We finish cords for clothing labels in our customers' works, with equipment that we build and repair ourselves. We need an automated production line that cuts polyester cord, threads it through a plastic retainer, moulds an end onto it, winds it into a hank, binds it and packs it.

The cord is 2 mm thick and cut to 220 mm. The retainer measures 12 x 8 x 12 mm. Hanks go into our 300 x 200 x 120 mm boxes. Two orders must run side by side. One of them often has odd retainers, which people may set by hand, and people may also carry work between stations. The limp cord has to lie in the open mould without being held.

The line stands indoors. Our fitters must be able to replace drives, bearings and seals from trade stock.

We are a machine shop with welding and sheet-metal bays. We cannot nitride, and twelve lines a year will not pay for dedicated moulds or dies.

| Need | Target or limit |
|---|---|
| Volume | 12 lines a year |
| Floor, doors shut, moving parts included | 6.6 x 4.4 m at most |
| Height, moving parts included | 3.1 m at most |
| Heaviest unit to lift | 3 t |
| Output of each moulding station | one cord in 30 s |
| Our moulds | 150 to 200 mm high; 350 kN clamping, 120 MPa injection pressure |
| Load carried to moulds and boxes | 6 kg, tooling included |
| People per shift | 3 at most |
| Supplies | 380 V three-phase; 220 V outlets of 16 A; air at 5 bar; water at 3 bar |
| Safety | people kept from all moving parts, to ISO 12100 |
| Material and bought parts | €150,000 a line |

**Design reasoning**

Two things set this line: the moulds want hundreds of kilonewtons, and the cord can hardly be pushed at all. I keep those jobs on separate machines.

**Separate machines, close together**

One common frame would be easy to align, but I estimate the whole line at 5.5 t and the lifting limit is 3 t. So I split it into a preparation bench, two presses, a winding and packing cell, and two stands with handling arms.

In a single row these are 2,000 + 1,100 + 1,100 + 950 + 460 + 600 = 6,210 mm long, and the last arm sweeps about 490 mm further. That is over 6.6 m before any gaps. I put the presses behind the bench, 1,715 mm apart, with one arm between the bench and the first press. People serve the second press, where the odd orders run.

**A table that turns about a tie bar**

In a horizontal press the loose cord would fall out, so the clamp is vertical. Loading must overlap moulding. A sliding table with two lower moulds would load on alternate sides. A rotary table brings each mould to the same place, so one arm position is enough.

Four tie bars would put one in the table's path. I use three, and the table turns around the front one. Its rim, at 435 mm radius, passes the rear bars with 35 mm to spare, or 30 mm at its drive belt.

At 14 MPa a 160 mm cylinder gives 281 kN, which is too little; 200 mm gives 440 kN. The cylinder hangs from the lower platen, and its rod pushes up under the fixed platen, directly below the mould. A cast iron plate of 260 x 140 mm under the table takes the load at 12 MPa.

The mould sits 240 mm behind the front bar and 198 mm ahead of the rear pair, so the front bar takes 440 x 198/438 = 199 kN. On the M48 x 3 thread, about 1,600 mm², that is 124 MPa in 42CrMo4. Across the upper platen's 150 mm nozzle hole, 199 kN x 240 mm on a section 450 wide and 90 thick gives 79 MPa in S355. Six M20 screws hold the cylinder at 73 kN each, about 300 MPa. These are static sums: without preload the front bar's thread would swing by ±62 MPa, and such threads endure only about ±40. Nuts and screws must therefore be tightened beyond their loads, and that preload is still to be worked out.

Two 80/45 cylinders pull the injection crosshead down with 96 kN. On a 30 mm screw that is 136 MPa. The screw is bought nitrided. We make the barrel, so its bore is induction hardened and honed.

Closing at 50 mm/s takes 94 l/min, and a 32 cm³ pump at 3,000 rpm gives 96 before leakage. A usual 5% loss leaves 91, or 48 mm/s, so the pump must be a little larger or each closing 0.1 s longer. If pressure fails, a spring-applied lock good for 20 kN grips the rod; the moving parts weigh about 700 kg, or 7 kN, without moulds.

The table weighs about 215 kg. With 50 kg of mould on each side its inertia is near 28 kg m², and reaching 129°/s in 0.3 s takes about 210 N m. The 1.5 kW servo, through 20:1 and a 7:1 toothed belt, gives 605 N m rated. A tapered pin then locks the table at each half turn.

A hopper above the screw motor would reach 2,550 + 372 + 200 = 3,122 mm with the clamp open. I set it in front of the barrel on a sloping pipe.

**Making limp cord behave**

Each bench station draws cord from a braked spool with a 30 mm roller. Its 0.6 N m stepper pulls 40 N, against some 2.4 N of drag from a full spool (two felts at 10 N, friction 0.3, radii 13 and 33 mm). A heated die stiffens 36 mm on each side of the cut, so the tip can enter funnels with a 2.7 mm throat. The roller pushes the cord through guide tubes. Beyond them a gripper pulls it to length, because an unguided push would buckle it. The threader then pushes the tip through the retainer in two strokes.

On bench and cell, only slides that need a controlled speed or accurate stops get servos: pulling, threading, the winder's travel and the cord clamp. The rest are air cylinders, which are cheaper and easy to replace. Servos everywhere would also outrun the controller, whose eight pulse axes the cell already fills with four slides, two winders and two belts. A 20 mm gantry cylinder gives 126 N in motion for heads of about 1.7 to 2.6 kg. The price is that mid-stroke stops rely on a closed-centre valve and a reed switch, and I expect about 2.5 mm of scatter. Trials must show whether gripping and banding bear that; where they don't, the head needs a fixed stop.

In the cell, the cord clamp drags the tail with 5 N. At 25 mm radius that is 0.13 N m, against the winder's 0.6.

**The arms**

A gantry from bench to press would need beams through the guards. A jointed arm with links of 325 and 275 mm reaches in over the table. The shoulder's 200 W servo could give 107 N m peak through its 80:1 strain wave unit, but a unit of this size is usually rated for about 74 N m in repeated starts. With 6 kg at 600 mm and the arm's own mass the inertia is about 4 kg m², so at that limit a quarter turn takes about 0.6 s. The lift gives 136 N rated, against 65 N for 6 kg and the quill. A brake on its motor holds the load when power fails.

The arm base is hollow. Milled from solid it would start as a 16 kg block, so I have it sand cast in A356 with 1.5° draft and 7 mm walls. The links are milled from plate. At 24 a year the covers are printed in PA12, since a mould would never pay.

**Frames, wiring and order of work**

Bench and cell are welded from 40 x 40 x 3 tube, with folded doors and 15 mm aluminium tops that carry the stations. Their controls sit inside. Like stations share carriers, stands and screw sizes, and some plates turn over to serve the other hand. Drag chains feed the moving heads, and a conduit arches from each arm's base to its second link.

Frames are welded and painted first. On the press come the guard doors and the units on the tank, then the fixed platen, bushes, lower platen with its cylinder, table and belt, then tie bars, upper platen and injection unit. On bench and cell, each station is built up from its top plate. The hood then closes over the cell, and the tape feeders enter last, from its rear. For service, nozzle, heaters and cylinders come off as units. That all drives, bearings and seals are trade stock isn't shown yet; it takes a spares list.

**Check against the brief**

- Floor: about 5.9 x 3.9 m with the arm's sweep, but without the fence and the presses' switch cabinets; to be checked with both in place.
- Height: met, 2.82 m of 3.1 m with the clamp fully open.
- Heaviest unit: a press at an estimated 2.3 t; to be weighed.
- Output: to be tested. Clamp 8 s, nozzle 4.4 s, injection 1.8 s, table 1.7 s and pin 1 s leave about 13 s for holding and cooling. Reaching in through the light curtain stops the press, so loading must fit into that time too, unless the curtain is safely muted.
- Moulds: met on force and pressure, 440 kN against 350 and 136 MPa against 120; the bars' fatigue stays open. A 200 mm mould still opens by 150 mm, and a 150 mm one closes with 10 mm of stroke left.
- Payload: met on motor torque and lift force; reducer life and speed at 6 kg to be tested.
- People: planned for two; to be tested.
- Supplies: met for the bench in steady running, where it draws about 4 + 2.8 + 0.3 + 2.5 = 9.6 A. If all four servos peak together it draws 17.6 A for a moment; to be tested on the 16 A breaker, and if that trips, their starts must be staggered. The current of cell and arms, the air used at 5 bar and the cooling water at 3 bar are not worked out yet.
- Safety: missed as delivered, and the line must not be released until all that follows is put right. Presses and cell have doors, switches and light curtains, but the arms and the bench need a fence, which is left to the site. It must come with the line instead, within the 0.7 and 0.5 m of floor still free, and take in the cell's open rear, with gates that stop the machines inside and safe access where retainers are set or cords taken out by hand. The light curtains are also smaller than the openings they guard, 440 of about 600 mm high on the presses, and 244 of 530 mm high and 478 of 805 mm wide on the cell, so the gaps must be closed. Taller curtains alone won't do: those of the presses stand only 18 mm ahead of the table's belt, and the cell's start boxes lie under theirs. The stopping times have to be measured first, because they set how far ahead each curtain must stand; its height and the plates around it follow from that. So must the open rear of each press guard and the space above it, where the injection unit moves. A cover there has to let the hoses in and the unit rise by 200 mm. The model still lacks the fence with its gates and safe access, curtains at a safe distance, the closures for all these gaps and openings, and the presses' switch cabinets.
- Volume: no piece needs a dedicated mould or die, though the arm base needs a pattern and a core box. Shop hours for 12 lines a year have yet to be added up.
- Cost: not costed, so the €150,000 stays open until the parts list is priced, before release. Air drives, shared pieces, welded tube and the printed cover serve it.

Other weak spots: the first arm picks up at 595 mm of its 600 mm reach, so its stand must be placed carefully. One of the cell's front doors opens only 82°, because a press stands in the way. The left station has an opening for a retainer feeder but no feeder. Each press needs a switch cabinet of its own for 380 V and 50 A, which is not included; its size and place have to be worked out, and it must be added before release.

design.py (build123d, millimetres) builds the pieces and their assembly, and ends with product, the parts list, where each made piece names the folder of its shop programs. Its other words: bodies: what moves as one, the first standing still; joins: how the copies of a body hold; joints: a tree, each at 0 in the pose drawn; couples: gears, screws, belts and cables; cables: drawn only; order: each copy with the way it comes from, and how far; show: about six seconds of the product at work; stands: false if it is held, hung or bolted down; mounted: what a wall, door or bench holds; yearly: how many are made in a year; spec: the ratings, loads, sizes and flows of such a product; drives: what moves each axis; tools: tool points with their payload. Part 1 of 8:

FILE: design.py
"""Cord line: a cutting and threading bench, two rotary-table injection presses, a winding and packing cell, two SCARA arms."""

import math
from collections import defaultdict
from itertools import pairwise

from build123d import *


X, Y, Z = Vector(1, 0, 0), Vector(0, 1, 0), Vector(0, 0, 1)
CUT = Mode.SUBTRACT
STANDING = (Align.CENTER, Align.CENTER, Align.MIN)
CENTRE = [(0, 0)]


def pair(x, y=0):
    return [(-x, y), (x, y)]


def across(y, x=0):
    return [(x, -y), (x, y)]


def square(x, y=None):
    return pair(x, -(y or x)) + pair(x, y or x)


def polar(radius, angle):
    return radius * math.cos(math.radians(angle)), radius * math.sin(math.radians(angle))


def ring(d, count, start=0):
    return [polar(d / 2, start + k * 360 / count) for k in range(count)]


def about(place, points):
    """Points moved to a place (x, y), or (x, y, angle)."""
    cos, sin = polar(1, place[2]) if len(place) > 2 else (1, 0)
    return [(place[0] + x * cos - y * sin, place[1] + x * sin + y * cos) for x, y in points]


# ---------------------------------------------------------------- sizes: standards
PITCH = {3: 0.5, 4: 0.7, 5: 0.8, 6: 1, 8: 1.25, 10: 1.5, 12: 1.75, 16: 2, 20: 2.5}  # ISO 261 coarse
CLEAR = {3: 3.4, 4: 4.5, 5: 5.5, 6: 6.6, 8: 9, 10: 11, 12: 13.5, 16: 17.5, 20: 22}  # ISO 273 medium
HEAD = {3: 5.5, 4: 7, 5: 8.5, 6: 10, 8: 13, 10: 16, 12: 18, 16: 24, 20: 30}  # ISO 4762
SINK = {3: 6.5, 4: 7.5, 5: 9.5, 6: 11, 8: 14.5, 10: 17.5, 12: 19.5, 16: 26, 20: 33}  # counterbores
KEY = {3: 2.5, 4: 3, 5: 4, 6: 5, 8: 6, 10: 8, 12: 10, 16: 14, 20: 17}  # hexagon sockets
SHEET, PANEL = 1.5, 2  # steel sheet of doors and boxes; of the press's panels
RUN, TIGHT, LEAD_IN = 0.06, 0.07, 0.5  # play of a running fit, interference of a press fit, chamfer
AIR_TUBE = "#2f6fd0 plastic"
APPROACH = 60  # the last straight move of a copy, where its way gives no length
CLINCH_HOLE = 5.4  # self-clinching nut M4
BUTTON_HOLE = 22.4  # IEC 60947-5-1, 22 mm

# ---------------------------------------------------------------- sizes: press, from the floor under the table's axis
PRESSES = [(-10, 2315), (1705, 2320)]  # they take moulds of 150 to 200 high, which are the user's
BASE, REAR, TANK_FRONT = 550, 1550, 850  # half the square base; the tank's back and front
SKID, LEG, BEAM, FRAME, RAIL = (100, 50, 6), (120, 120, 6), (80, 80, 5), (40, 40, 3), (30, 30, 2)
SKID_TOP, TANK_TOP, LEG_TOP, FRAME_TOP, DECK, SHELF, GUARD_TOP = 100, 520, 790, 870, 970, 965, 1570
LEG_AT, BEAM_AT, FOOT_AT = BASE - LEG[0] / 2, BASE - BEAM[0] / 2, (-490, 505, 1490)
TANK_WALL, TANK_LID = 3, 10
JUNCTION, JUNCTION_AT, JUNCTION_SCREWS, TANK_EARTH, PALM_STATIONS = (160, 110, 80), (-300, 700), pair(86), (-330, 800), pair(305)
LID_UNITS = {"Press safety relay": ((140, 90, 115), (-130, 690, 90)), "Grease pump": ((90, 70, 140), (465, 700, 90))}  # size and place
SUCTION_HOSE = 50  # DN40
LEVEL_HOLES, LEVEL_Z = across(42, 1395), 270
PANEL_SIZE, PANEL_Z, PANEL_SCREWS = (910, 670), 445, (446, 270)
GAUGES, GAUGE_Z, GRIP_SLOTS, LATCHES = [(-121, 0), (0, 0), (121, 0)], 227, pair(273, 195), pair(297, 187)
HATCH, HATCH_OPENING, HATCH_LATCH, HATCH_PIN = (190, 200), (170, 180), (78, 70), (-98.5, 0, 5)
HATCH_AT, FILTER_AT, PUMP_AT, VALVES_AT, COOLER_AT = (-385, 1385), (-215, 1040), (300, 1060), (300, 680), (0, 1420)
FILTER_HOLE, FILLER_HOLE, FILTER_BOLTS, FILLER_BOLTS = 200, 65, ring(226, 4, 45), pair(42)
FILTER_INLET = (65, 420)  # behind the filter's axis, and above the floor
PUMP_BOLTS, VALVE_BOLTS, COOLER_BOLTS = square(108, 89), pair(100), pair(110)
PLATEN_HALF, PLATEN_FRONT, TONGUE, PLATEN_BOLT = 375, 600, (110, 730), 330
MOULD_AT, EJECTOR_AT, SILL_AT = (0, 240), (0, -250), (BASE + PLATEN_HALF + 5) / 2
REAR_BARS = pair(242, 438)
TIE_BARS = CENTRE + REAR_BARS
BAR_D, BAR_THREAD, BAR_PITCH, BAR_ENDS, BUSH_D, BUSH_TIGHT = 60, 48, 3, (445, 1420), 76, 0.09
BUSH_BORE = BAR_D + 0.1  # closes as the bush is pressed in
MOVING_PLATEN, PLATEN_T, LOWER_PLATEN, UPPER_PLATEN = [(50, -50), (300, 170), (300, 495)], 90, 490, 1190
CLAMP_STROKE, CLAMP_RESERVE, CLAMP_BORE, CLAMP_ROD, CLAMP_BOLTS = 200, 10, 200, 90, ring(280, 6)  # the reserve lies beyond the lowest mould
ROD_BOLTS, ROD_LOCK, ROD_LOCK_BOLTS = square(19), (170, 80), ring(140, 4, 45)
EJECTOR_STROKE, EJECTOR_BORE, EJECTOR_BOLTS = 50, 32, pair(45)  # lifts a stub of the mould that hangs in the table
OIL_MPA = 14
TABLE_D, TABLE_Z, TABLE_T, TABLE_TEETH, PINION_TEETH, PINION_D = 870, 990, 50, 196, 28, 122  # HTD 14M
TABLE_BEARING, CAP_SCREWS, INDEX_BUSHES = (80, 125, 22), ring(146, 4, 45), pair(385)  # 6016
INDEX_AT, INDEX_PIN, INDEX_STROKE, INDEX_EAR, INDEX_ROD_END = INDEX_BUSHES[1], 24, EJECTOR_STROKE, (420, 62), 2
INDEX_BORE = INDEX_PIN + 0.05  # closes as the bush is pressed in
SLOTTED_NUT = (75, 98, 13)  # DIN 981 KM15, pitch 2
MOULD_COLUMNS, MOULD_ROWS, MOULD_REACH = range(60, 240, 35), (115, 142, 169, 196, 312, 339, 366, 393), 412
UPPER_MOULD_HOLES = [h for x in MOULD_COLUMNS[:4] for y in MOULD_ROWS[:3] + MOULD_ROWS[4:7] for h in pair(x, y)]  # M12, over those of the table
PINION_AT, IDLERS, IDLER_D, IDLER_THROW, TABLE_BELT_T, GEAR_BOLTS = (0, 620), pair(119, 511), 125, 6, 5, ring(142, 4, 45)  # for a belt of 3150
BELT_GUARD_HALF, BELT_GUARD_HIGH, BELT_GUARD_SCREWS, DOOR_SWITCHES, DOOR_SWITCH_SCREWS = 194, 80, pair(70, -30), across(45, BASE - 17), across(26)
SILL_NUTS = [h for switch in DOOR_SWITCHES for h in about(switch, DOOR_SWITCH_SCREWS)]
SILL_PORTS = across(396, 420)
RIM_PAD_AT, RIM_PAD_ANGLES, RIM_PAD_SCREWS, SUPPORT_SCREWS = 475, (-90, -45, -135), across(18), pair(100)
GREASE_HOLE, RIM_GREASE, SUPPORT_GREASE = 4.5, 422, pair(110, 45)
GREASE_POINTS = [polar(RIM_GREASE, angle) for angle in RIM_PAD_ANGLES] + about(MOULD_AT, SUPPORT_GREASE)
RAMS, RAM_BOLTS, LIFT_BOLTS = pair(143), square(42), across(38)
LIFT_STROKE, LIFT_BORE, LIFT_ROD, SHOT_STROKE, SHOT_BORE, SHOT_ROD, SHOT_THREAD = 110, 63, 42, 120, 80, 45, 39
BARREL_PLATE, THROAT_Z, BARREL_TOP, BARREL_END, CROSSHEAD, CROSSHEAD_T, CROSSHEAD_HALF = 1840, 1890, 2050, 1390, 2305, 55, 73
BARREL_PLATE_MID = (BARREL_PLATE + THROAT_Z) / 2
BARREL_D, SCREW_D, NOZZLE_NOSE, NOZZLE_LONG, THROAT, FEED_Z = 70, 30, 46, 96, 130, 2000
NOZZLE_THREAD, NOZZLE_GRIP, NOZZLE_FLATS, NOZZLE_HEXAGON = 48, 36, 55, (-54, -36)
RAM_PILOT, ROD_PILOT, WATER_WAY, WATER_X, WATER_Z = 50, 40, 8.5, 50, 1960
WATER_DEEP = THROAT / 2 + WATER_X + 3
OIL_MOTOR_BOLTS, OIL_MOTOR_PILOT, OIL_MOTOR_SHAFT = pair(53.2), 82.55, 55  # SAE J744, flange A; it lies along the crosshead
SHOT_SCALE_Y, SHOT_SCALE_Z, SHOT_SCALE_SCREWS = 82, 2000, pair(24)
THROAT_BOLTS, BARREL_BOLTS = pair(48, 48), pair(44)
HEATERS, HEAT_GUARD_Z, HEAT_GUARD_T, HEAT_GUARD_SCREWS, SCALE_X, SCALE_SCREWS = (1425, 1525, 1625, 1725), 1605, 3, pair(35), 255, pair(30)
GEAR_HOLE, ROD_HOLE, NOZZLE_HOLE, BARREL_HOLE, MOTOR_HOLE, HUB_HOLE, INDEX_HOLE = 122, 110, 150, 76, 56, TABLE_BEARING[1] - 10, 42
TABLE_BORES, PLATEN_DRAINS = across(EJECTOR_AT[1]) + INDEX_BUSHES, square(270)
TOOTH_GAP, TOOTH_GAPS = 9, ring(TABLE_D - 3, TABLE_TEETH, 180 / TABLE_TEETH)
COUPLING_Z, COUPLING_PINS, THRUST_SEAT, THRUST_DEEP = 2215, (2235, 2332), 94.97, 10
HOPPER_AT, HOPPER, HOPPER_OUTLET, HOPPER_KNEE, HOPPER_HIGH = (0, -125, 2245), (160, 105), 42, 195, 330
FEED_PIPE_D, DRAIN_AT, DRAIN_D, SIGHT_GLASS, HANDLE = 60, 140, 25, (44, 60), (110, 35, 10)
GUARD_OPENING, GUARD_HINGE, GUARD_DOOR, GUARD_HINGES = 415, 412, (406, 590), (-215, 215)
GUARD_WINDOW_X, GUARD_WINDOWS = 194, [(x, y) for x in (-78, 0, 78) for y in (-168, -72, 72, 168)]
GUARD_STILES, PILLAR_COVER_Z, PILLAR_COVER_SCREWS, PILLAR_PORTS = pair(142), 460, across(20), [(0, 380), (0, 560)]
REAR_PILLAR = [(BASE, GUARD_OPENING), (BASE, BASE), (400, BASE)], [(400, BASE - PANEL), (400, 515), (498, 465), (510, GUARD_OPENING), (BASE - PANEL, GUARD_OPENING)]
FRONT_PILLAR = [(390, -BASE), (475, -BASE), (BASE, -475), (BASE, -GUARD_OPENING)], [(BASE - PANEL, -GUARD_OPENING), (500, -GUARD_OPENING), (390, -525), (390, PANEL - BASE)]
HINGE_RISE, HINGE_HOLE = 7, 17
CURTAIN_HIGH, CURTAIN_SCREWS = 440, across(230)  # light curtains
PENDANT, PENDANT_AT, PENDANT_POST, PENDANT_SCREWS = (305, 545, 133), (807, -425, 1272), (707, -495), square(120, 232)

# ---------------------------------------------------------------- sizes: motors and air units
SERVO_60, SERVO_40, STEPPER = ring(70, 4, 45), ring(46, 2, 45), square(23.57)  # bolts of the 60 and 40 frames, and NEMA 23
PILOT_60, PILOT_40, STEPPER_PILOT, SMALL_SHAFT = 50, 30, 38.1, 8
BELT_PITCH, BELT_T, MOTOR_TEETH, NUT_TEETH = 5, 2, 20, 30  # HTD 5M
GRIPPER_END, GRIPPER_SIDE, GRIPPER_T, JAW_STROKE, JAW_SCREWS = pair(11), pair(12, 20), 24, 6, [(56, 0), (70, 0)]
AIR_MPA, DRAG_MPA = 0.5, 0.13  # the works' air, and that of the cord clamps

# ---------------------------------------------------------------- sizes: SCARA, from its mounting face on the first axis
LINK_1, LINK_2, SWING_1, SWING_2, QUILL_TRAVEL = 325, 275, 132, 150, (-85, 115)
RATIO_1, RATIO_2, QUILL_LEAD = 80, 50, 20
ARM_FOOT, ARM_FOOT_X, ARM_BOLTS = (220, 180, 12), -40, square(75)
ARM_BASE_HALF, ARM_BASE_REAR, ARM_BASE_TOP, ARM_BASE_WALL, ARM_ROOF, CAST_DRAFT = 63, -145, 150, 7, 15, 1.5
FLANGE_T, FLANGE_SPIGOT, FLANGE_BOLTS = 12, 90, ring(100, 4, 45)
REDUCER_HIGH, CASE_BOLTS, OUTPUT_BOLTS, OUTPUT_SPIGOT, WAVE_HUB = 28, ring(80, 6), ring(42, 6), 24, 21
ARM_1_Z, ARM_1_T, ARM_1_ENDS, ARM_ROUND = ARM_BASE_TOP + FLANGE_T + REDUCER_HIGH, 50, (58, 48), 5
ARM_2_ROOF = ARM_1_Z + ARM_1_T + REDUCER_HIGH
ARM_2_Z, ARM_2_TOP, ARM_2_ENDS, BELT_LID_Z = 243, ARM_2_ROOF + FLANGE_T, (58, 46), 248
LIFT_MOTOR, ROLL_MOTOR, QUILL = (79.2, 25), (79.2, -25), (LINK_2, 0)  # centres that draw a 520 belt taut
MOTOR_PLATE_T, MOTOR_PLATE_SCREWS, TAKE_UP = 5, pair(29), 5  # each motor slides on two slots to tension its belt
QUILL_D, QUILL_BORE, QUILL_ENDS, NUT_SEAT, NUT_HUB, NUT_BOLTS = 20, 14, (65, 485), 48, 32, ring(57, 4, 45)
BRIDGE_Z, BRIDGE_T, BRIDGE_POSTS, BRIDGE_DOWELS, BALL_NUT_LONG = 306, 6, [(130, 19), (190, -30), *across(36, 260)], across(36, 243), 36
BELT_LID_SCREWS, COVER_SCREWS, BOARD_AT, BOARD_SCREWS = [(130, 42), (222, -39)], [(45, 47), (45, -47), (215, 40)], (175, 4), pair(21)
BOARD, BOARD_HOLE, SUPPLY_PLUG, LAMP_PLUG, BRAKE_PLUG, PLUG_PITCH = (52, 32, 1.6), 3.2, (-13, 4), (9, 11), (9, -1), 2.5  # JST XH
COVER_SIDE, COVER_WALL, COVER_LEAN, COVER_COLLAR = [(-70, 412), (130, 412), (240, 358), (330, 358)], 2.5, 3, 385
COVER_ASKEW = 45  # the cover is printed on the diagonal of the powder bed
SKIRT_OUT, SKIRT, NOSE_D, NOSE, COVER_CREASES = 5, (250, 302), 108, (230, 362), (10, 110, 215)
CONDUIT_X, CONDUIT_D, CONDUIT_SEAT, CONDUIT_TOP, CONDUIT_ARCH, ARM_LAMP_X, ARM_PLUG_Z = -107, 32, 13, 456, 690, 42, 60
TOOL_SCREWS, AIR_PORTS = pair(22), across(12, 56)
TOOL_BLOCK, TOOL_CHEEK_T, TOOL_CHEEK_SCREW, TOOL_TABLE_Z, TOOL_REACH, TOOL_TURN = (60, 76, 18), 10, 31, 2, 80, 21
RISER, RISER_HIGH, RISER_T, RISER_BOLTS = (180, 180, 5), 160, 12, square(119, 75)

# ---------------------------------------------------------------- sizes: cabinets, stands and hood
BENCH, BENCH_AT = (2000, 1200, 890), (0, 600)  # length, width, height of the top
CELL, CELL_AT = (1700, 950, 800), (3330, 1025)
BENCH_STAND, BENCH_STAND_AT, BENCH_ARM = (460, 420, 890), (-150, 1418), (53, 68, 0)  # the arm's axis and heading on its stand
CELL_STAND, CELL_STAND_AT, CELL_ARM = (600, 600, 700), (4115, 1035), (95, 80, 90)
BENCH_POSE, CELL_POSE = (-40, -11), (-13, -46)
TUBE, CABINET_FLOOR, TOP_T, FOOT_PLATE_T, FOOT_INSET, CASTOR_INSET = FRAME[0], 90, 15, 12, 60, 150
CASTOR_D, CASTOR_TRAIL, CASTOR_DROP = 65, 20, 44
STAND_T, STAND_BAY, STAND_SCREW, STAND_ENTRY, CONTROLLER_EARS = 12, 220, 60, 172, pair(176)
CONTROLLER, CONTROLLER_AT, STAND_GRID = (340, 260, 160), {"Bench": (0, -35), "Cell": (65, -128)}, [(x, y) for x in range(-190, 200, 60) for y in (-120, -60)] + [(-200, y) for y in (0, 60, 120)]
SHELF_ENTRIES, SHELF_EARTH, TOTE_AT, TOTE, RIVET_NUT_D = pair(30, 150), (-110, 150), (-160, -20), (200, 300, 120), 9
DOOR_DEPTH, DOOR_PIVOT, DOOR_HEEL, DOOR_GAP, PIVOT_D, TOP_SCREW = 22, 57, 12, 2, 8, 300
PIVOT_PLAY = 0.7  # over each door's pivot rod, under the top plate
RECESS, RECESS_X, RECESS_DROP, AIR_UNIT_SCREWS = (384, 256, 100), 212, 240, pair(35, 60)
LOCK, LOCK_INSET, DOOR_STOP, FAN_SCREWS, FAN_DROP, FAN_PANEL = (22, 80), 32, (80, 30, 5), square(52.5), 232, 300
CELL_PORTS, MIDDLE_FEET = pair(17, -272), across(CELL[1] / 2 - FOOT_INSET)
KEY_DROP, LOCK_BAR = 26, (30, 10, 400)  # the locks' cams turn behind the bar
TRAY, TRAY_EARTH, FLOOR_ENTRIES, GLAND_HOLE = (900, 600, 4), (-425, -120), pair(540, 300), 20.4
LOUVRES, MAGNET_INSET = [spot for z in range(120, 256, 15) for spot in pair(60, z)], 22  # the air's way out, and the doors' catches
CONTROLS = [  # piece, size, places on the tray
    ("Main breaker", (54, 85, 75), [(-380, -210)]),
    ("Safety relay", (90, 100, 115), [(-250, -210)]),
    ("Power supply", (125, 100, 115), [(-90, -210)]),
    ("PLC", (220, 90, 85), [(140, -210)]),
    ("Heat controller", (60, 100, 70), [(350, -210)]),
    ("Servo drive", (50, 135, 160), [(-350, 0), (350, 0), (-60, 0), (60, 0)]),
    ("Stepper drive", (118, 76, 40), [(-190, 0), (190, 0)]),
    ("Valve manifold", (260, 100, 70), pair(165, 210)),
]
SCREEN, SCREEN_CUT, SCREEN_GLASS = (274, 204), (260, 190), (216, 136)
CONSOLE_AT, CONSOLE_WIDE, CONSOLE_POST, CONSOLE_FLANGE_T, CONSOLE_BOLTS, CONSOLE_HATCH = (38, 85), 308, 568, 8, ring(86, 3), (200, 150)
CONSOLE_SIDE, CONSOLE_BUTTONS, CONSOLE_LAMP = [(-95, 0), (-95, 75), (5, 288), (58, 288), (58, 0)], [(x, 38) for x in range(-112, 113, 56)], (-128, 31)
HOOD_HIGH, HOOD_BAND, HOOD_MULLION, PROFILE, SLOT, SLOT_DEEP, PANE_T, PANE_PLAY, CONNECTOR = 900, 280, 300, 30, 6.2, 8.25, 6, 0.6, 26
HOOD_DOOR, HOOD_HINGES, HOOD_CATCH, HOOD_LAMP = (440, 830), (-277, 277), 360, (800, -420)
HOOD_SCREEN, HOOD_BUTTONS, HOOD_HANDLE_X, HOOD_HANDLE_SCREWS = (-10, -8), [(180, y) for y in (42, -20, -82)], 148, across(50)

# ---------------------------------------------------------------- sizes: gantries and slides
POST, POST_FOOT, POST_FOOT_SCREWS = 40, (92, 60, 10), pair(35)
TRANSFER_HIGH, PLACER_HIGH, CELL_GANTRY_HIGH = 385, 436, 470  # to the top of the posts
SPAN, SHORT_SPAN, GANTRY_BEAM = 510, 256, (60, 10)
WEB_T, WEB_HIGH, WEB_HOLES, WEB_HOLE_PITCH = 12, 50, 6.6, 80
GANTRY_STROKE, GANTRY_BORE, CYLINDER_OUT, CYLINDER_Z, SLIDER_LONG, BRACKET_T, BRACKET_SCREWS = 350, 20, 24, -40, 76, 12, across(12)
RAIL_OUT, RAIL_LONG, RAIL_SCREWS, RAIL_BLOCK_HIGH, RAIL_BLOCK_SCREWS = 14, 440, CENTRE + across(200), 16, square(12.5)  # miniature guide, size 15, with holes at 40 pitch
ADJUSTER_AT, ADJUSTER_HIGH, ADJUSTER_SCREWS = 236, 32, across(10)
RODLESS_STROKE, HANDOVER_STROKE, SHUTTLE_STROKE, RODLESS_HIGH, CARRIAGE_SCREWS = 300, 630, 200, 46, pair(18)
HEAD_OUT, HEAD_T, HEAD_HALF, HEAD_TOP, HEAD_SCREW, HEAD_TABLE_Z, SADDLE_T = 54, 10, 40, 80, 32, -54.5, 12  # a head's heights count from its beam
BUNDLER_TABLE_Z, OUTRIGGER_Z, OUTRIGGER_SCREWS = -24.5, -95, across(20)
PLACER_OUT, PLACER_TOP, PLACER_TABLE_Z, MAST_TOP, MAST_TABLE_Z, MAST_VALVES_Z = 46, 50, -155.5, 255, 80, 80  # these count from the carriage
CHAIN_OUT, CHAIN_D, CHAIN_SCREWS = -18, 18, across(7)
TABLE_STROKE, SHORT_STROKE, SLIDE_TABLE_HIGH, SLIDE_TABLE_SCREWS = 100, 30, 30, pair(27.5)
SLIDE_TABLES = {"Slide table": (75, TABLE_STROKE), "Short slide": (45, SHORT_STROKE)}  # half length, stroke
SCREW_SLIDE_HIGH, SLIDE_LEAD, THREAD_STROKE, WINDER_STROKE = 56, 10, 200, 300
RAIL_BED, RAIL_BED_SCREWS = (440, 40, 10), pair(210)
CARRIER_T, UPRIGHT_T, UPRIGHT_SCREWS, BLOCK_SCREWS, GUIDE_BLOCK_SCREWS, ISLAND_EARS = 8, 12, pair(18), across(14), pair(12), pair(56)

# ---------------------------------------------------------------- sizes: a bench station, (x, y, angle) from the middle of the bench's front edge
# The feed roller draws the cord through a funnel and pushes it through two guides into the pull gripper, whose servo slide keeps step with the roller. Two strokes of
# the hot die stiffen 36 on each side of the cut, the holder clamps the supply end, and the shear parts 220. The transfer takes the piece 30 behind its
# stiff end as that leaves the guide, and lays it in the threader and its tray. The threader grips it 42 behind the tip and pushes it, in two strokes,
# through a funnel and the retainer that the placer holds in the nest. The handover draws it to the rear, with the tail in a trough. There the arm
# takes retainer and tail, loads the first press, and lays the moulded cord that its third gripper brings back in the shuttle. Each gantry's
# closed-centre 5/3 valve stops it at a reed switch where it works within its stroke, and the stroke adjusters end that stroke.
# An operator serves the second press, and sets the retainers of the left station, whose feeder isn't fitted.
CORD_Y, CORD_Z, CORD_D, CORD_LONG, THREAD_Y, RETAINER = 257, 130, 2, 220, 490, (12, 8, 12)
PLACER_WAITS, WINDER_WAITS = 40, 60  # behind the nest, and from mid stroke
TRACK_DROP = 14  # a threaded cord passes over the retainers on the track
TRANSFER, PLACER, CAMERA_POST, CAMERA_REACH, CAMERA_BEAM = (728, 85, 90), (540, 883, -90), (288, 545, 0), 120, 105
PULL_BASE, PULL_BASE_SIZE, PULL_BASE_SCREWS, PULL_RAIL_Y, PULL_RAIL_SCREWS = (710, CORD_Y), (480, 140, 10), square(228, 58), -48, pair(110)
THREADER, HANDOVER, NEST = (644, 450, 0), (388, THREAD_Y + HANDOVER_STROKE / 2, 90), (452, THREAD_Y)  # one long slide carries the cord to the arm
PULL_GRIP, THREADER_GRIP = (52, 0, 90), (-55, THREAD_Y - THREADER[1], 90)  # grippers on their carriers
HANDOVER_GRIP, HANDOVER_T, THREADER_WAITS, THREADER_RAIL = (0, -34, 0), 20, 20, (660, 372)
THREADER_TAKES, THREADER_ENDS, THREADER_BACK = 644, 490, 40  # where its gripper takes the cord and ends a stroke, and how far it draws back
TAIL_TRAY, TRAY_POST_X, TRAY_POST_SCREWS, TAIL_FLOOR = (-35, 125), 8, pair(12), CORD_Z - 7
TROUGH, TROUGH_LONG, TROUGH_LEGS, TROUGH_FLOOR = (NEST[0], 965, 90), 280, (-104, 20), 14
HOLDER, REGULATOR, REGULATOR_Z, SPOOL_RIBS, RIB_SCREW_Z = (466, 142, 90), (328, 150), 100, pair(40, -34), 80
UPRIGHT_Y = CORD_Y + 17
SPOOL_X, FEED_X, DIE_X, SHEAR_X, SPOOL_Z, ROLLER_D, PINCH_D = 232, 320, 384, 436, 218, 30, 26
GUIDE_D, GUIDE_OFFSET, GUIDE_STANDS, SHORT_GUIDE, LONG_GUIDE = 6, 25, (354, 463), (330, 364), (444, 600)
INLET_X, FUNNEL_PLATE_T, FUNNEL_SCREWS = 286, 4, pair(14, CORD_Z - 11)
SPINDLE_D, SPOOL_Z0, SPOOL_LONG, FELT_T, SPOOL_SPRING = 20, 10, 158, 2, 1.7
DIE_T, DIE_STROKE, DIE_SCREWS, DIE_POST, DIE_RAM_SCREWS, PUNCH_SCREWS = 22, 30, pair(12, -40), (DIE_X, CORD_Y - 30), pair(21, 235), pair(12)
HEATER_D, HEATER_BORE, EARTH_STUDS, FIBRE_SENSOR, VALVE_ISLANDS = 9.45, 9.5, pair(12, -24), (280, 114, 90), [(205, 425, 90), (212, 635, 90)]
FIBRE_EARS, CABLE_HOLES = pair(26), [(60, (385, 117)), (60, (185, 533)), (60, (590, 718))]
BOWL, BOWL_OPENING, BOWL_SCREWS, TRACK = (770, 778), 220, pair(45), (580, 778)
TRACK_FLOOR, BOWL_EXIT, CHUTE_R, CHUTE_BEND, CHUTE_START = CORD_Z - RETAINER[2] / 2 - TRACK_DROP, 170, 87.5, 30, 35
SHUTTLE_TABLE, SHUTTLE_LEGS, SHUTTLE_HIGH, SHUTTLE_HOLE = (196, 935), (-166, -46, 144), 100, (99, 852)
LEG_FOOT, LEG_FOOT_SCREWS = (102, 44, 10), pair(44)
CHECK_STAND, CHECK_BLOCK = (197, 826, 90), (76, 44, 140)  # its sensor finds each moulding that the shuttle carries past
SPARE_HOLES = about(BOWL, square(92)) + about((793, 1102), square(14, 23)) + about((700, 980), pair(16)) + about((646, 948), pair(16)) + about((520, 1135), across(16))

# ---------------------------------------------------------------- sizes: a cell station, from its plate's corner on the operator's side
# The operator lays the moulded end in the loading clamp and the tail in the cord clamp, and presses the start button. The unloader hooks that end
# between the winder's two close pins. The cord slide keeps the cord taut and follows it in, and the clamp drags the tail with 5 N for 1 1/2 turns.
# The tape feeder peels a strip of 10 x 50 off its reel's liner onto its pick-up table, sticky side down. The bundler lifts it by vacuum on its finger
# tips, wipes it down over the hank, and presses its ends together underneath. The unloader takes the hank by that band and drops it on the belt,
# which runs out at the rear; there the arm packs it in a tote.
BUNDLER, UNLOADER, WINDER_SLIDE, WINDER_X, WINDER_RAILS = (305, 222, 0), (95, 698, 0), (515, 460, -90), 420, (400, 455)
BUNDLER_WAITS, UNLOADER_WAITS, CORD_SLIDE, CORD_SLIDE_WAITS, CLAMP_STAND_Y = -46, -113, (204, 358, -90), -72, 6  # from mid stroke
WINDER_TABLE_T, UNLOAD_Y = SCREW_SLIDE_HIGH - RODLESS_HIGH, UNLOADER[1] - HEAD_OUT - SLIDE_TABLE_HIGH - GRIPPER_T / 2
LOADING_CLAMP, LOADING_Z, CURTAIN_POST, CELL_CURTAIN, CELL_CURTAIN_Z = (175, UNLOAD_Y + 43), 155, (95, 185), 244, 209
WINDER_TUBE, WINDER_LONG, WINDER_DISC, WINDER_TOP, WINDER_PINS = (80, 120, 6), 70, 110, 205, [*pair(20), (28.5, 0)]
HANK_RISE, PEEL_Z = 17, 210  # the hank lies on the posts' shoulders, with room for the fingers under it
STRIP_X, CELL_ISLAND = 630, (592, 335, 90)
FINGER_T, FINGER_ENDS, FINGER_PAD = 5, (51, 100), 10
CONVEYOR_SPAN, CONVEYOR_Z, CONVEYOR_WIDE, DRUM_D = 600, 100, 70, 31  # the belt lies behind the tape feeder
CONVEYOR = (790, UNLOAD_Y)
AIR_UNITS = {"Air regulator": ((36, 40, 52), (325, 600, 0)), "Vacuum ejector": ((60, 20, 40), (640, 210, 0))}  # size and place
CORD_CLAMP_Z, START_BOX = WINDER_TOP + HANK_RISE + 3, (75, 480, 90)
FEEDER, FEEDER_SCREWS, FEEDER_DECK, REEL_AT, REEL_D = (780, 460), about((10, -5), square(100, 45)), 140, (555, 100), 256
CELL_HOLES = [(60, (385, 146)), (60, (600, 530)), (25, (56, 790))]


# ---------------------------------------------------------------- features
def at(x=0, y=0, z=0, up=Z, along=None):
    """A place whose own z points up and whose own x points along."""
    if along is None:
        along = Y if abs(Vector(up).X) > 0.9 else X
    return Plane((x, y, z), along, up).location


def outer(x):
    """The face at x that looks toward +x; its points are (y, z)."""
    return at(x, up=X)


def inner(x):
    """The face at x that looks toward -x; its points are (-y, z)."""
    return at(x, up=-X, along=-Y)


def turned(x, y, z, angle):
    return Location((x, y, z), (0, 0, angle))


def block(x0, x1, y0, y1, z0, z1, mode=Mode.ADD):
    with Locations(((x0 + x1) / 2, (y0 + y1) / 2, z0)):
        Box(abs(x1 - x0), abs(y1 - y0), z1 - z0, align=STANDING, mode=mode)


def pad(length, width, z0, z1, points=CENTRE, mode=Mode.ADD):
    with Locations(*[(x, y, z0) for x, y in points]):
        Box(length, width, z1 - z0, align=STANDING, mode=mode)


def boss(d, z0, z1, points=CENTRE, on=Location(), mode=Mode.ADD):
    with Locations(on), Locations(*[(x, y, z0) for x, y in points]):
        Cylinder(d / 2, z1 - z0, align=STANDING, mode=mode)


def holes(d, points, on, depth):
    """Holes into the face whose outward normal is the z of on."""
    boss(d, -depth, 0, points, on, CUT)


def tapped(m, points, on, depth):
    """Blind threads, with the tap drill three pitches deeper."""
    holes(m, points, on, depth)
    holes(m - PITCH[m], points, on, depth + 3 * PITCH[m])


def sunk(m, points, on, through, depth):
    """Clearance holes with counterbores."""
    holes(CLEAR[m], points, on, through)
    holes(SINK[m], points, on, depth)


def countersunk(m, points, on, through):
    with Locations(on), Locations(*points):
        CounterSinkHole(CLEAR[m] / 2, 1.12 * m, through, 90)


def pierce(d, points):
    with Locations(*points):
        Circle(d / 2, mode=CUT)


def window(width, height, points=CENTRE, radius=2):
    with Locations(*points):
        RectangleRounded(width, height, radius, mode=CUT)


def outline(points, mode=Mode.ADD):
    turning = sum(a[0] * b[1] - b[0] * a[1] for a, b in pairwise([*points, points[0]]))
    Polygon(*(points if turning > 0 else points[::-1]), align=None, mode=mode)


def both_sides(half):
    """An outline from its right half."""
    return [*half, *[(-x, y) for x, y in reversed(half) if x]]


def spun(points, mode=Mode.ADD):
    """A body of revolution about Z through (diameter, z)."""
    with BuildSketch(Plane.XZ) as half:
        outline([(d / 2, z) for d, z in points])
    revolve(half.sketch, Axis.Z, mode=mode)


def folded(points, thickness, length, on=Location(), radius=None):
    """Sheet bent along a polyline, with the metal on its left, drawn out along the z of on."""
    line, radius = [Vector(p) for p in points], radius or thickness
    left = [Z.cross(b - a).normalized() for a, b in pairwise(line)]
    other = [p + (m + n) * (thickness / (1 + m.dot(n))) for p, m, n in zip(line, [left[0], *left], [*left, left[-1]])]
    with BuildSketch(Plane(on)) as section:
        outline([(p.X, p.Y) for p in line + other[::-1]])
        for p, q, (m, n) in zip(line[1:], other[1:], pairwise(left)):
            outer, inner = (p, q) if m.cross(n).Z > 0 else (q, p)
            fillet(section.vertices().sort_by_distance(outer)[0], radius + thickness)
            fillet(section.vertices().sort_by_distance(inner)[0], radius)
    extrude(section.sketch, length, dir=Plane(on).z_dir)


def pan(length, width, depth, thickness=SHEET):
    """A sheet with its face at z = 0 and four flanges folded down."""
    for span, run, up, along in ((length, width, -Y, X), (width, length, X, Y)):
        flat = run - 4 * thickness
        folded([(span / 2, -depth), (span / 2, 0), (-span / 2, 0), (-span / 2, -depth)], thickness, flat, at(*(up * (-flat / 2)), up, along))


def tube(section, length):
    """Rectangular tube (width, height, wall), standing on z = 0."""
    width, height, wall = section
    with BuildSketch() as profile:
        RectangleRounded(width, height, 1.5 * wall)
        RectangleRounded(width - 2 * wall, height - 2 * wall, wall / 2, mode=CUT)
    extrude(profile.sketch, length)


def cut_tube(section, length):
    with BuildPart() as p:
        tube(section, length)
    return p.part


def plate(length, width, thickness, *drilled):
    """A rectangular plate about its centre, with through holes given as (diameter, points)."""
    with BuildPart() as p:
        with BuildSketch():
            RectangleRounded(length, width, 2)
            for d, points in drilled:
                pierce(d, points)
        extrude(amount=thickness)
    return p.part


def side_plate(x, thickness, half_outline, *drilled):
    """A plate whose outer face lies at x, with through holes given as (diameter, points)."""
    with BuildSketch(Plane(outer(x))) as face:
        outline(both_sides(half_outline))
        for d, points in drilled:
            pierce(d, points)
    extrude(face.sketch, -thickness)


def octagon(size, corner, z0, z1):
    with BuildSketch(Plane.XY.offset(z0)) as section:
        Rectangle(size, size)
        chamfer(section.vertices(), corner)
    extrude(section.sketch, z1 - z0)


def belt(wheels, thickness, width):
    """A closed belt round (x, y, radius), anticlockwise; a negative radius is an idler on its back."""
    with BuildPart() as p:
        with BuildSketch():
            for out, mode in ((thickness, Mode.ADD), (0, CUT)):
                rims = [(Vector(x, y), r + out - (thickness if r < 0 else 0)) for x, y, r in wheels]
                spans = []
                for (a, ra), (b, rb) in pairwise([*rims, rims[0]]):
                    normal = (b - a).normalized().rotate(Axis.Z, -math.degrees(math.acos((ra - rb) / (b - a).length)))
                    spans.append((a + normal * ra, b + normal * rb))
                with BuildLine():
                    for (start, end), (following, _) in pairwise([*spans, spans[0]]):
                        Line(start, end)
                        TangentArc(end, following, tangent=end - start)
                make_face(mode=mode)
        extrude(amount=width)
    return p.part


def threads(m, points, on, depth, male=False, pitch=None):
    """Threads of a bought unit or a turned piece, going in from the face on."""
    ends = [[list((on * Location((x, y, z))).position) for z in (0, -depth)] for x, y in points]
    return [{"male": male, "d": m, "pitch": pitch or PITCH[m], "from": a, "to": b} for a, b in ends]


# ---------------------------------------------------------------- standard parts
def make_cap_screw(m, length):
    with BuildPart() as p:
        boss(m, -length, 0)
        boss(HEAD[m], 0, m)
        with BuildSketch(Plane.XY.offset(m)):
            RegularPolygon(KEY[m] / 2, 6, major_radius=False)
        extrude(amount=-0.55 * m, mode=CUT)
    return p.part


def make_flat_screw(m, length):
    with BuildPart() as p:
        spun([(0, -length), (m, -length), (m, -0.62 * m), (2.24 * m, 0), (0, 0)])
        with BuildSketch():
            RegularPolygon(0.3 * m, 6, major_radius=False)
        extrude(amount=-0.4 * m, mode=CUT)
    return p.part


def make_ring(bore, outside, width):
    with BuildPart() as p:
        boss(outside, 0, width)
        holes(bore, CENTRE, at(z=width), width)
    return p.part


def make_nut(m, flats, height):
    with BuildPart() as p:
        with BuildSketch():
            RegularPolygon(flats / 2, 6, major_radius=False)
            pierce(m, CENTRE)
        extrude(amount=height)
    return p.part


def make_slotted_nut(thread, outside, height):
    with BuildPart() as p:
        spun([(thread, 0), (outside - 10, 0), (outside, 3), (outside, height), (thread, height)])
        pad(8, 8, 0, height, ring(outside + 1, 4), CUT)
    return p.part


def make_clinch_nut():
    with BuildPart() as p:
        spun([(4, -0.9), (CLINCH_HOLE, -0.9), (CLINCH_HOLE, 0), (7.9, 0), (7.9, 2), (4, 2)])
    return p.part


def make_tapping_screw(d, length):
    with BuildPart() as p:
        spun([(0, -length), (0.2 * d, -length), (d, 0.8 * d - length), (d, 0), (1.9 * d, 0), (1.9 * d, 0.48 * d), (1.25 * d, 0.83 * d), (0, 0.83 * d)])
    return p.part


def make_grommet(d):
    with BuildPart() as p:
        spun([(d - 3, -17), (d - 1, -17), (d, -16), (d, 0), (d + 4, 0), (d + 4, 1.5), (d - 1, 1.5), (d - 3, 0.5)])
    return p.part


def make_earth_lug():
    with BuildPart() as p:
        boss(8, 0, 1)
        block(0, 14, -2, 2, 0, 1)
        block(7, 14, -2, 2, 0, 4)
        holes(4.3, CENTRE, at(z=1), 1)
    return p.part


def panel_button(cap, height):
    with BuildPart() as p:
        spun([(0, -35), (22, -35), (22, 0), (29, 0), (29, 6), (22, 6), (cap, height - 4), (cap - 4, height), (0, height)])
    return p.part


def make_start_button():
    return panel_button(23, 12)


def make_stop_button():
    return panel_button(23, 12)


def make_selector():
    with BuildPart() as p:
        add(panel_button(23, 12))
        pad(5, 18, 12, 22)
    return p.part


def make_emergency_stop():
    return panel_button(40, 24)


# ---------------------------------------------------------------- press: frame and tank
def channel(length):
    high, wide, wall = SKID
    with BuildPart() as p:
        block(-high / 2, high / 2, 0, wide, 0, length)
        block(wall - high / 2, high / 2 - wall, wall, wide, 0, length, CUT)
    return p.part


def make_skid():
    return channel(BASE + REAR)


def make_cross_channel():
    return channel(2 * (BASE - SKID[1]))


def make_anchor_bracket():
    half, reach, toe, thickness = 60, 70, 45, 6
    with BuildPart() as p:
        folded([(-half, SKID_TOP), (-half, 0), (half, 0), (half, SKID_TOP)], thickness, reach, at(up=X), 8)
        with BuildSketch(Plane.XZ):
            outline([(15, SKID_TOP), (reach, toe), (reach, SKID_TOP)])
        extrude(amount=half, both=True, mode=CUT)
        holes(CLEAR[16], [(reach / 2, 0)], at(z=thickness), thickness)
    return p.part


def make_press_leg():
    with BuildPart() as p:
        tube(LEG, LEG_TOP - SKID_TOP)
        for face in (X, Y):
            holes(6, across(PANEL_SCREWS[1], PANEL_SCREWS[0] - LEG_AT), at(*(face * (LEG[0] / 2) + Z * (PANEL_Z - SKID_TOP)), face), LEG[2])
    return p.part


def make_press_beam():
    with BuildPart() as p:
        tube(BEAM, 2 * BASE)
        split(bisect_by=Plane((0, 0, BASE - BEAM_AT), z_dir=X + Z))
        split(bisect_by=Plane((0, 0, BASE + BEAM_AT), z_dir=X - Z))
        for d, side in ((CLEAR[16], 1), (HEAD[16] + 1, -1)):
            holes(d, across(PLATEN_BOLT), at(0, side * BEAM[1] / 2, BASE, Y * side), BEAM[2])
    return p.part


def make_pendant_beam():
    with BuildPart() as p:
        add(make_press_beam())
        holes(25, CENTRE, at(BEAM[0] / 2, 0, BASE - PENDANT_POST[1], X), BEAM[2])  # for the pendant's lead
    return p.part


def make_sill():
    with BuildPart() as p:
        pan(2 * (BASE - SILL_AT), 2 * BASE, (DECK - FRAME_TOP) / 2, 3)
        holes(CLINCH_HOLE, SILL_NUTS, at(-SILL_AT), 3)
        holes(45, SILL_PORTS, at(-SILL_AT), 3)
        pad(2 * INDEX_EAR[0] + 10, 2 * INDEX_EAR[1] + 10, FRAME_TOP - DECK, 0, [(-SILL_AT, 0)], CUT)  # round the platen's ear
    return p.part


def make_press_side_panel():
    with BuildPart() as p:
        with BuildSketch():
            RectangleRounded(*PANEL_SIZE, 3)
            window(100, 36, GRIP_SLOTS)
            pierce(CLEAR[6], square(*PANEL_SCREWS))
        extrude(amount=PANEL)
    return p.part


def make_press_front_panel():
    with BuildPart() as p:
        with BuildSketch():
            RectangleRounded(*PANEL_SIZE, 3)
            window(*HATCH_OPENING)
            window(80, 28, LATCHES)
            pierce(64, about((0, GAUGE_Z), GAUGES))
            pierce(CLEAR[6], square(*PANEL_SCREWS))
        extrude(amount=PANEL)
    return p.part


def make_gauge_plate():
    with BuildPart() as p:
        with BuildSketch() as face:
            outline(both_sides([(190, -72), (190, 100)]))
            fillet(face.vertices().group_by(Axis.Y)[0], 50)
            pierce(64, GAUGES)
        extrude(amount=PANEL)
    return p.part


def make_front_hatch():
    with BuildPart() as p:
        with BuildSketch():
            RectangleRounded(*HATCH, 2)
            window(11, 40, [HATCH_LATCH])
        extrude(amount=PANEL)
    return p.part


def piano_hinge(side, face, knuckles):
    """One leaf, from the pin's axis: it lies on that side, on a face so far above the axis."""
    pin = at(up=Y)
    with BuildPart() as p:
        block(side * 3.2, side * 15, -80, 80, face, face + 1.5)
        for y in knuckles:
            boss(5, y - 15.8, y + 15.8, on=pin)
            block(0, side * 4, y - 15.8, y + 15.8, face, face + 1.5)
        boss(2.5 if side < 0 else 2.6, -79, 79, on=pin, mode=Mode.ADD if side < 0 else CUT)
    return p.part


def make_hatch_hinge_leaf():
    return piano_hinge(-1, PANEL - HATCH_PIN[2], (-64, 0, 64))


def make_hatch_hinge_flap():
    return piano_hinge(1, 2 * PANEL - HATCH_PIN[2], (-32, 32))


def make_hatch_latch():
    with BuildPart() as p:
        with BuildSketch():
            RectangleRounded(10.8, 39.8, 2)
        extrude(amount=-2 * PANEL)
        pad(16, 46, 0, 2.5)
        pad(8, 12, 1, 2.5, across(14), CUT)
        holes(6.1, CENTRE, at(z=2.5), 7)
    return p.part


def make_hatch_cam():
    behind = -2 * PANEL - 0.5
    with BuildPart() as p:
        boss(6, behind, 3)
        block(-4, 16, -4, 4, behind - 2.5, behind)
        pad(1.2, 6, 1.5, 3, mode=CUT)
    return p.part


def make_pressure_gauge():
    with BuildPart() as p:
        spun([(0, -30), (63.6, -30), (63.6, 0), (72, 0), (68, 5), (60, 5), (60, 2), (0, 2)])
    return p.part


def make_panel_grip():
    with BuildPart() as p:
        with BuildSketch():
            RectangleRounded(79.6, 27.6, 2)
        extrude(amount=-16)
        pad(90, 38, 0, 3)
        pad(20, 29, -6, -PANEL - 0.1)
        pad(72, 20, -13, 3, mode=CUT)
    return p.part


def make_tank_floor():
    return plate(2 * BASE, REAR - BASE, TANK_WALL)


TANK_HIGH = TANK_TOP - TANK_LID - SKID_TOP - TANK_WALL


def make_tank_shell():
    with BuildPart() as p:
        folded(both_sides([(BASE, TANK_FRONT), (BASE, REAR)]), TANK_WALL, TANK_HIGH)
        holes(10.5, LEVEL_HOLES, at(TANK_WALL - BASE, 0, LEVEL_Z, X), TANK_WALL)
    return p.part


def make_level_eye():
    with BuildPart() as p:
        spun([(0, -8), (10.4, -8), (10.4, 0), (16, 0), (16, 3), (9, 3), (9, 2), (0, 2)])
    return p.part


def make_tank_front():
    return plate(2 * BASE, TANK_HIGH, TANK_WALL)


def make_tank_cheek():
    return plate(TANK_FRONT - BASE - TANK_WALL, TANK_HIGH, TANK_WALL, (28, [(65, -42), (65, -147)]), (16, [(-20, -18), (-20, -94)]))


def make_tank_lid():
    with BuildPart() as p:
        with BuildSketch():
            outline(both_sides([(BASE, BASE), (BASE, REAR)]))
            pierce(FILLER_HOLE, [HATCH_AT])
            pierce(FILTER_HOLE, [FILTER_AT])
            pierce(10, about(PUMP_AT, PUMP_BOLTS))
            pierce(8, about(VALVES_AT, VALVE_BOLTS) + about(COOLER_AT, COOLER_BOLTS))
            pierce(4, [*about(JUNCTION_AT, JUNCTION_SCREWS), TANK_EARTH, *unit_screws(LID_UNITS)])
            pierce(SUCTION_HOSE + 6, [(PUMP_AT[0], 1480)])
            pierce(36, [(COOLER_AT[0] - 215, COOLER_AT[1])])  # return
        extrude(amount=TANK_LID)
    return p.part


def make_filler_plate():
    return plate(180, 250, 10, (FILLER_HOLE, CENTRE), (5, FILLER_BOLTS))


def make_filter_flange():
    return plate(290, 270, 10, (FILTER_HOLE, CENTRE), (8, FILTER_BOLTS))

def make_return_filter():
    with BuildPart() as p:  # it hangs in the tank under a flat cover, and takes the return hose at its side
        spun([(0, -260), (120, -260), (130, -250), (130, -40), (FILTER_HOLE - 2, -20), (FILTER_HOLE - 2, 0), (248, 0), (248, 6), (FILTER_HOLE, 6), (FILTER_HOLE - 6, 3), (0, 3)])
        boss(18, 6, 16, FILTER_BOLTS)
        holes(CLEAR[8], FILTER_BOLTS, at(z=16), 16)
    return p.part


def make_filler_breather():
    with BuildPart() as p:
        spun([(0, -100), (50, -100), (FILLER_HOLE - 2, 0), (98, 0), (98, 7), (60, 7), (60, 9), (70, 9), (70, 17), (62, 20), (0, 20)])
        holes(CLEAR[5], FILLER_BOLTS, at(z=7), 7)
    return p.part


def make_shelf_post():
    return cut_tube(FRAME, SHELF - TANK_TOP)


def make_shelf_side_rail():
    return cut_tube(FRAME, REAR - BASE - 2 * FRAME[0])


def make_shelf_cross_rail():
    return cut_tube(FRAME, 2 * (BASE - FRAME[0]))


def make_rear_shelf():
    with BuildPart() as p:
        block(5 - BASE, BASE - 5, 1100, REAR - 5, 0, PANEL)
    return p.part


def make_front_shelf():
    with BuildPart() as p:
        with BuildSketch():
            outline(both_sides([(TONGUE[0] + 10, TONGUE[1] + 10), (TONGUE[0] + 10, BASE + 5), (BASE - 5, BASE + 5), (BASE - 5, 955)]))
            window(130, 70, [(270, 620)], 20)  # hoses
        extrude(amount=PANEL)
    return p.part


def make_pump_set():
    with BuildPart() as p:
        pad(260, 220, 0, 15)
        pad(120, 200, 15, 60)
        for d, y0, y1 in ((190, -220, 150), (160, 150, 240), (120, 240, 340)):
            boss(d, y0, y1, on=at(z=132, up=Y))
        pad(90, 90, 200, 255)
        boss(56, 340, 450, on=at(z=132, up=Y))
        boss(48, 90, 132, [(0, 1480 - PUMP_AT[1])])
        holes(CLEAR[10], PUMP_BOLTS, at(z=15), 15)
    return p.part


def make_valve_block():
    with BuildPart() as p:
        pad(230, 100, 0, 15)
        pad(170, 100, 15, 130)
        pad(26, 150, 130, 175, [(x, 0) for x in range(-70, 71, 28)])
        block(-30, 30, 50, 110, 50, 110)  # safety shut-off and dump valve
        holes(CLEAR[8], VALVE_BOLTS, at(z=15), 15)
    return p.part


def make_oil_cooler():
    with BuildPart() as p:
        pad(250, 50, 0, 15)
        block(-60, 60, -70, 0, 0, 40)
        boss(90, -170, 170, on=at(0, -65, 60, X))
        holes(CLEAR[8], COOLER_BOLTS, at(z=15), 15)
    return p.part


# ---------------------------------------------------------------- press: table and clamp
def make_fixed_platen():
    thick = DECK - FRAME_TOP
    top, under, front = at(z=thick), at(up=-Z, along=-X), at(0, -PLATEN_FRONT, 35, -Y)
    with BuildPart() as p:
        with BuildSketch() as plan:
            ear = [(PLATEN_HALF, -INDEX_EAR[1]), *across(INDEX_EAR[1], INDEX_EAR[0]), (PLATEN_HALF, INDEX_EAR[1])]
            outline(both_sides([(PLATEN_HALF, -PLATEN_FRONT), *ear, (PLATEN_HALF, BASE), (TONGUE[0], BASE), TONGUE]))
            fillet(plan.vertices(), 6)
        extrude(amount=thick)
        holes(BUSH_D, TIE_BARS, top, thick)
        holes(GEAR_HOLE, [PINION_AT], top, thick)
        holes(INDEX_PIN, [EJECTOR_AT, INDEX_AT], top, thick)
        holes(CLEAR[8], PLATEN_DRAINS + GREASE_POINTS, top, thick)
        sunk(20, about(MOULD_AT, ROD_BOLTS), top, thick, 30)
        tapped(16, IDLERS, top, 28)
        tapped(8, about(MOULD_AT, SUPPORT_SCREWS), top, 18)
        for angle in RIM_PAD_ANGLES:
            tapped(8, RIM_PAD_SCREWS, turned(*polar(RIM_PAD_AT, angle), thick, angle), 18)
        tapped(8, about(PINION_AT, GEAR_BOLTS), top, 18)
        tapped(16, square(PLATEN_BOLT, BEAM_AT), under, 34)
        tapped(8, about(EJECTOR_AT, EJECTOR_BOLTS), under, 18)
        tapped(8, EJECTOR_BOLTS, at(*INDEX_AT, 0, -Z, Y), 18)
        tapped(5, [h for station in PALM_STATIONS for h in about(station, pair(45))], front, 12)
        tapped(5, BELT_GUARD_SCREWS, at(0, TONGUE[1], thick, Y, -X), 16)
    return p.part


def make_tie_bar_bush():
    seat, bore, thick = BUSH_D + BUSH_TIGHT, BUSH_BORE, DECK - FRAME_TOP
    with BuildPart() as p:
        spun([(bore, -thick), (seat - 2, -thick), (seat, 2 - thick), (seat, 0), (90, 0), (90, 10), (bore + 2, 10), (bore, 9)])
        holes(GREASE_HOLE, CENTRE, at(0, -45, 5, -Y), 20)
    return p.part


PIVOT_END = TABLE_Z + TABLE_T - DECK + SLOTTED_NUT[2]
PIVOT_THREAD = threads(SLOTTED_NUT[0], CENTRE, at(z=PIVOT_END), SLOTTED_NUT[2] + 2, True, 2)


def make_pivot_bush():
    seat, bore, journal = BUSH_D + BUSH_TIGHT, BUSH_BORE, TABLE_BEARING[0] + 0.02
    top = TABLE_Z + TABLE_T - DECK
    shoulder = top - TABLE_BEARING[2]
    with BuildPart() as p:
        spun([(bore, -80), (seat - 2, -80), (seat, -78), (seat, 0), (90, 0), (90, shoulder), (journal, shoulder), (journal, top - 6), (SLOTTED_NUT[0], top - 5),
              (SLOTTED_NUT[0], PIVOT_END - 1.5), (SLOTTED_NUT[0] - 3, PIVOT_END), (bore + 2, PIVOT_END), (bore, PIVOT_END - 1)])
        holes(GREASE_HOLE, CENTRE, at(0, -45, 5, -Y), 20)
    return p.part


def make_rim_pad():
    high = 62
    with BuildPart() as p:
        block(-65, 25, -35, 35, 0, TABLE_Z - DECK - RUN)
        block(-25, 25, -35, 35, 0, high)
        sunk(8, RIM_PAD_SCREWS, at(z=high), high, 6)
        holes(GREASE_HOLE, [(RIM_GREASE - RIM_PAD_AT, 0)], at(z=high), high)
    return p.part


def make_support_plate():
    thick = TABLE_Z - DECK - RUN  # carries the clamp force under the table
    with BuildPart() as p:
        pad(260, 140, 0, thick)
        sunk(8, SUPPORT_SCREWS, at(z=thick), thick, thick - 10)
        holes(GREASE_HOLE, SUPPORT_GREASE, at(z=thick), thick)
    return p.part


def make_rotary_table():
    top = at(z=TABLE_T)
    mould_holes = [h for x in MOULD_COLUMNS for y in MOULD_ROWS if math.hypot(x, y) < MOULD_REACH for h in square(x, y)]
    with BuildPart() as p:
        with BuildSketch():
            Circle(TABLE_D / 2)
            pierce(TOOTH_GAP, TOOTH_GAPS)
            pierce(HUB_HOLE, CENTRE)
            pierce(INDEX_HOLE, TABLE_BORES)
            pierce(12, mould_holes)
        extrude(amount=TABLE_T)
        holes(TABLE_BEARING[1], CENTRE, top, TABLE_BEARING[2])
        tapped(6, CAP_SCREWS, top, 17)
    return p.part


def make_bearing_cap():
    with BuildPart() as p:
        with BuildSketch():
            Circle(83)
            pierce(112, CENTRE)
            pierce(CLEAR[6], CAP_SCREWS)
        extrude(amount=5)
    return p.part


def make_index_bush():
    with BuildPart() as p:
        spun([(INDEX_BORE, -30), (40, -30), (INDEX_HOLE + TIGHT, -28), (INDEX_HOLE + TIGHT, 0), (74, 0), (74, 3), (INDEX_BORE + 2, 3), (INDEX_BORE, 2)])
    return p.part


def make_table_gear_motor():
    with BuildPart() as p:
        spun([(0, -340), (110, -340), (110, -130), (120, -130), (120, 0), (160, 0), (160, 11), (32.1, 11), (32.1, -40), (0, -40)])
        holes(CLEAR[8], GEAR_BOLTS, at(z=11), 11)
    return p.part


def make_table_gear_shaft():
    with BuildPart() as p:
        boss(32, -40, 70)
        block(0, 19, -5, 5, 25, 65)  # key DIN 6885, 10 x 8
    return p.part


def make_table_pinion():
    with BuildPart() as p:
        with BuildSketch():
            Circle(PINION_D / 2)
            pierce(9, ring(PINION_D - 3, PINION_TEETH, 180 / PINION_TEETH))
            pierce(32, CENTRE)
        extrude(amount=TABLE_T)
        block(0, 19.3, -5, 5, 0, TABLE_T, CUT)
    return p.part


def make_belt_idler():
    with BuildPart() as p:
        boss(44, 0, 22)
        boss(IDLER_D, 22, 68, [(0, -IDLER_THROW)])
        sunk(16, CENTRE, at(z=68), 68, 56)
    return p.part


def make_table_belt():
    left, right = about((0, -IDLER_THROW), IDLERS)
    return belt([(0, 0, TABLE_D / 2), (*right, -IDLER_D / 2), (*PINION_AT, PINION_D / 2), (*left, -IDLER_D / 2)], TABLE_BELT_T, 40)


def make_belt_guard():
    half, front, rear, top = BELT_GUARD_HALF, 410, TONGUE[1] + PANEL, BELT_GUARD_HIGH
    with BuildPart() as p:  # over the pinion, the idlers and their nips
        folded([(half, 1), (half, top), (-half, top), (-half, 1)], PANEL, rear - 2 * PANEL - front, at(y=rear - 2 * PANEL, up=-Y))
        folded([(rear, -45), (rear, top), (front, top)], PANEL, 2 * half - 4 * PANEL, at(2 * PANEL - half, up=X))
        pad(2 * (half - TONGUE[0]), 2 * PANEL, -45, 1, pair(half, rear), CUT)
        holes(TABLE_D - 10, CENTRE, at(z=top), PANEL)
        holes(CLEAR[5], BELT_GUARD_SCREWS, at(0, rear, 0, Y, -X), PANEL)
    return p.part


def moving_platen():
    with BuildSketch() as plan:
        outline(both_sides(MOVING_PLATEN))
        fillet(plan.vertices(), 6)
        pierce(BAR_THREAD + 0.5, TIE_BARS)
    extrude(plan.sketch, PLATEN_T)


def make_lower_platen():
    with BuildPart() as p:
        moving_platen()
        holes(ROD_HOLE, [MOULD_AT], at(z=PLATEN_T), PLATEN_T)
        tapped(20, CLAMP_BOLTS, at(*MOULD_AT, 0, -Z), 40)
        tapped(10, ROD_LOCK_BOLTS, at(*MOULD_AT, PLATEN_T), 18)
    return p.part


def make_upper_platen():
    top = at(*MOULD_AT, PLATEN_T)
    with BuildPart() as p:
        moving_platen()
        holes(NOZZLE_HOLE, CENTRE, top, PLATEN_T)
        holes(42, about((0, -105), RAMS), top, 30)
        tapped(16, pair(260, 25), top, 25)
        tapped(10, pair(72, -60), top, 18)
        tapped(12, UPPER_MOULD_HOLES, at(up=-Z, along=-X), 24)
        for x, _ in RAMS:
            sunk(12, LIFT_BOLTS, at(x, MOULD_AT[1], 0, -Z), PLATEN_T, 40)
    return p.part


def make_tie_bar():
    low, high = BAR_ENDS
    with BuildPart() as p:
        spun([(0, low), (BAR_THREAD - 4, low), (BAR_THREAD, low + 2), (BAR_THREAD, LOWER_PLATEN + PLATEN_T), (BAR_D - 0.1, LOWER_PLATEN + PLATEN_T),
              (BAR_D - 0.1, UPPER_PLATEN), (BAR_THREAD, UPPER_PLATEN), (BAR_THREAD, high - 2), (BAR_THREAD - 4, high), (0, high)])
    return p.part


TIE_BAR_THREADS = threads(BAR_THREAD, CENTRE, at(z=BAR_ENDS[1]), 148, True, BAR_PITCH) + threads(BAR_THREAD, CENTRE, at(z=BAR_ENDS[0], up=-Z), 53, True, BAR_PITCH)
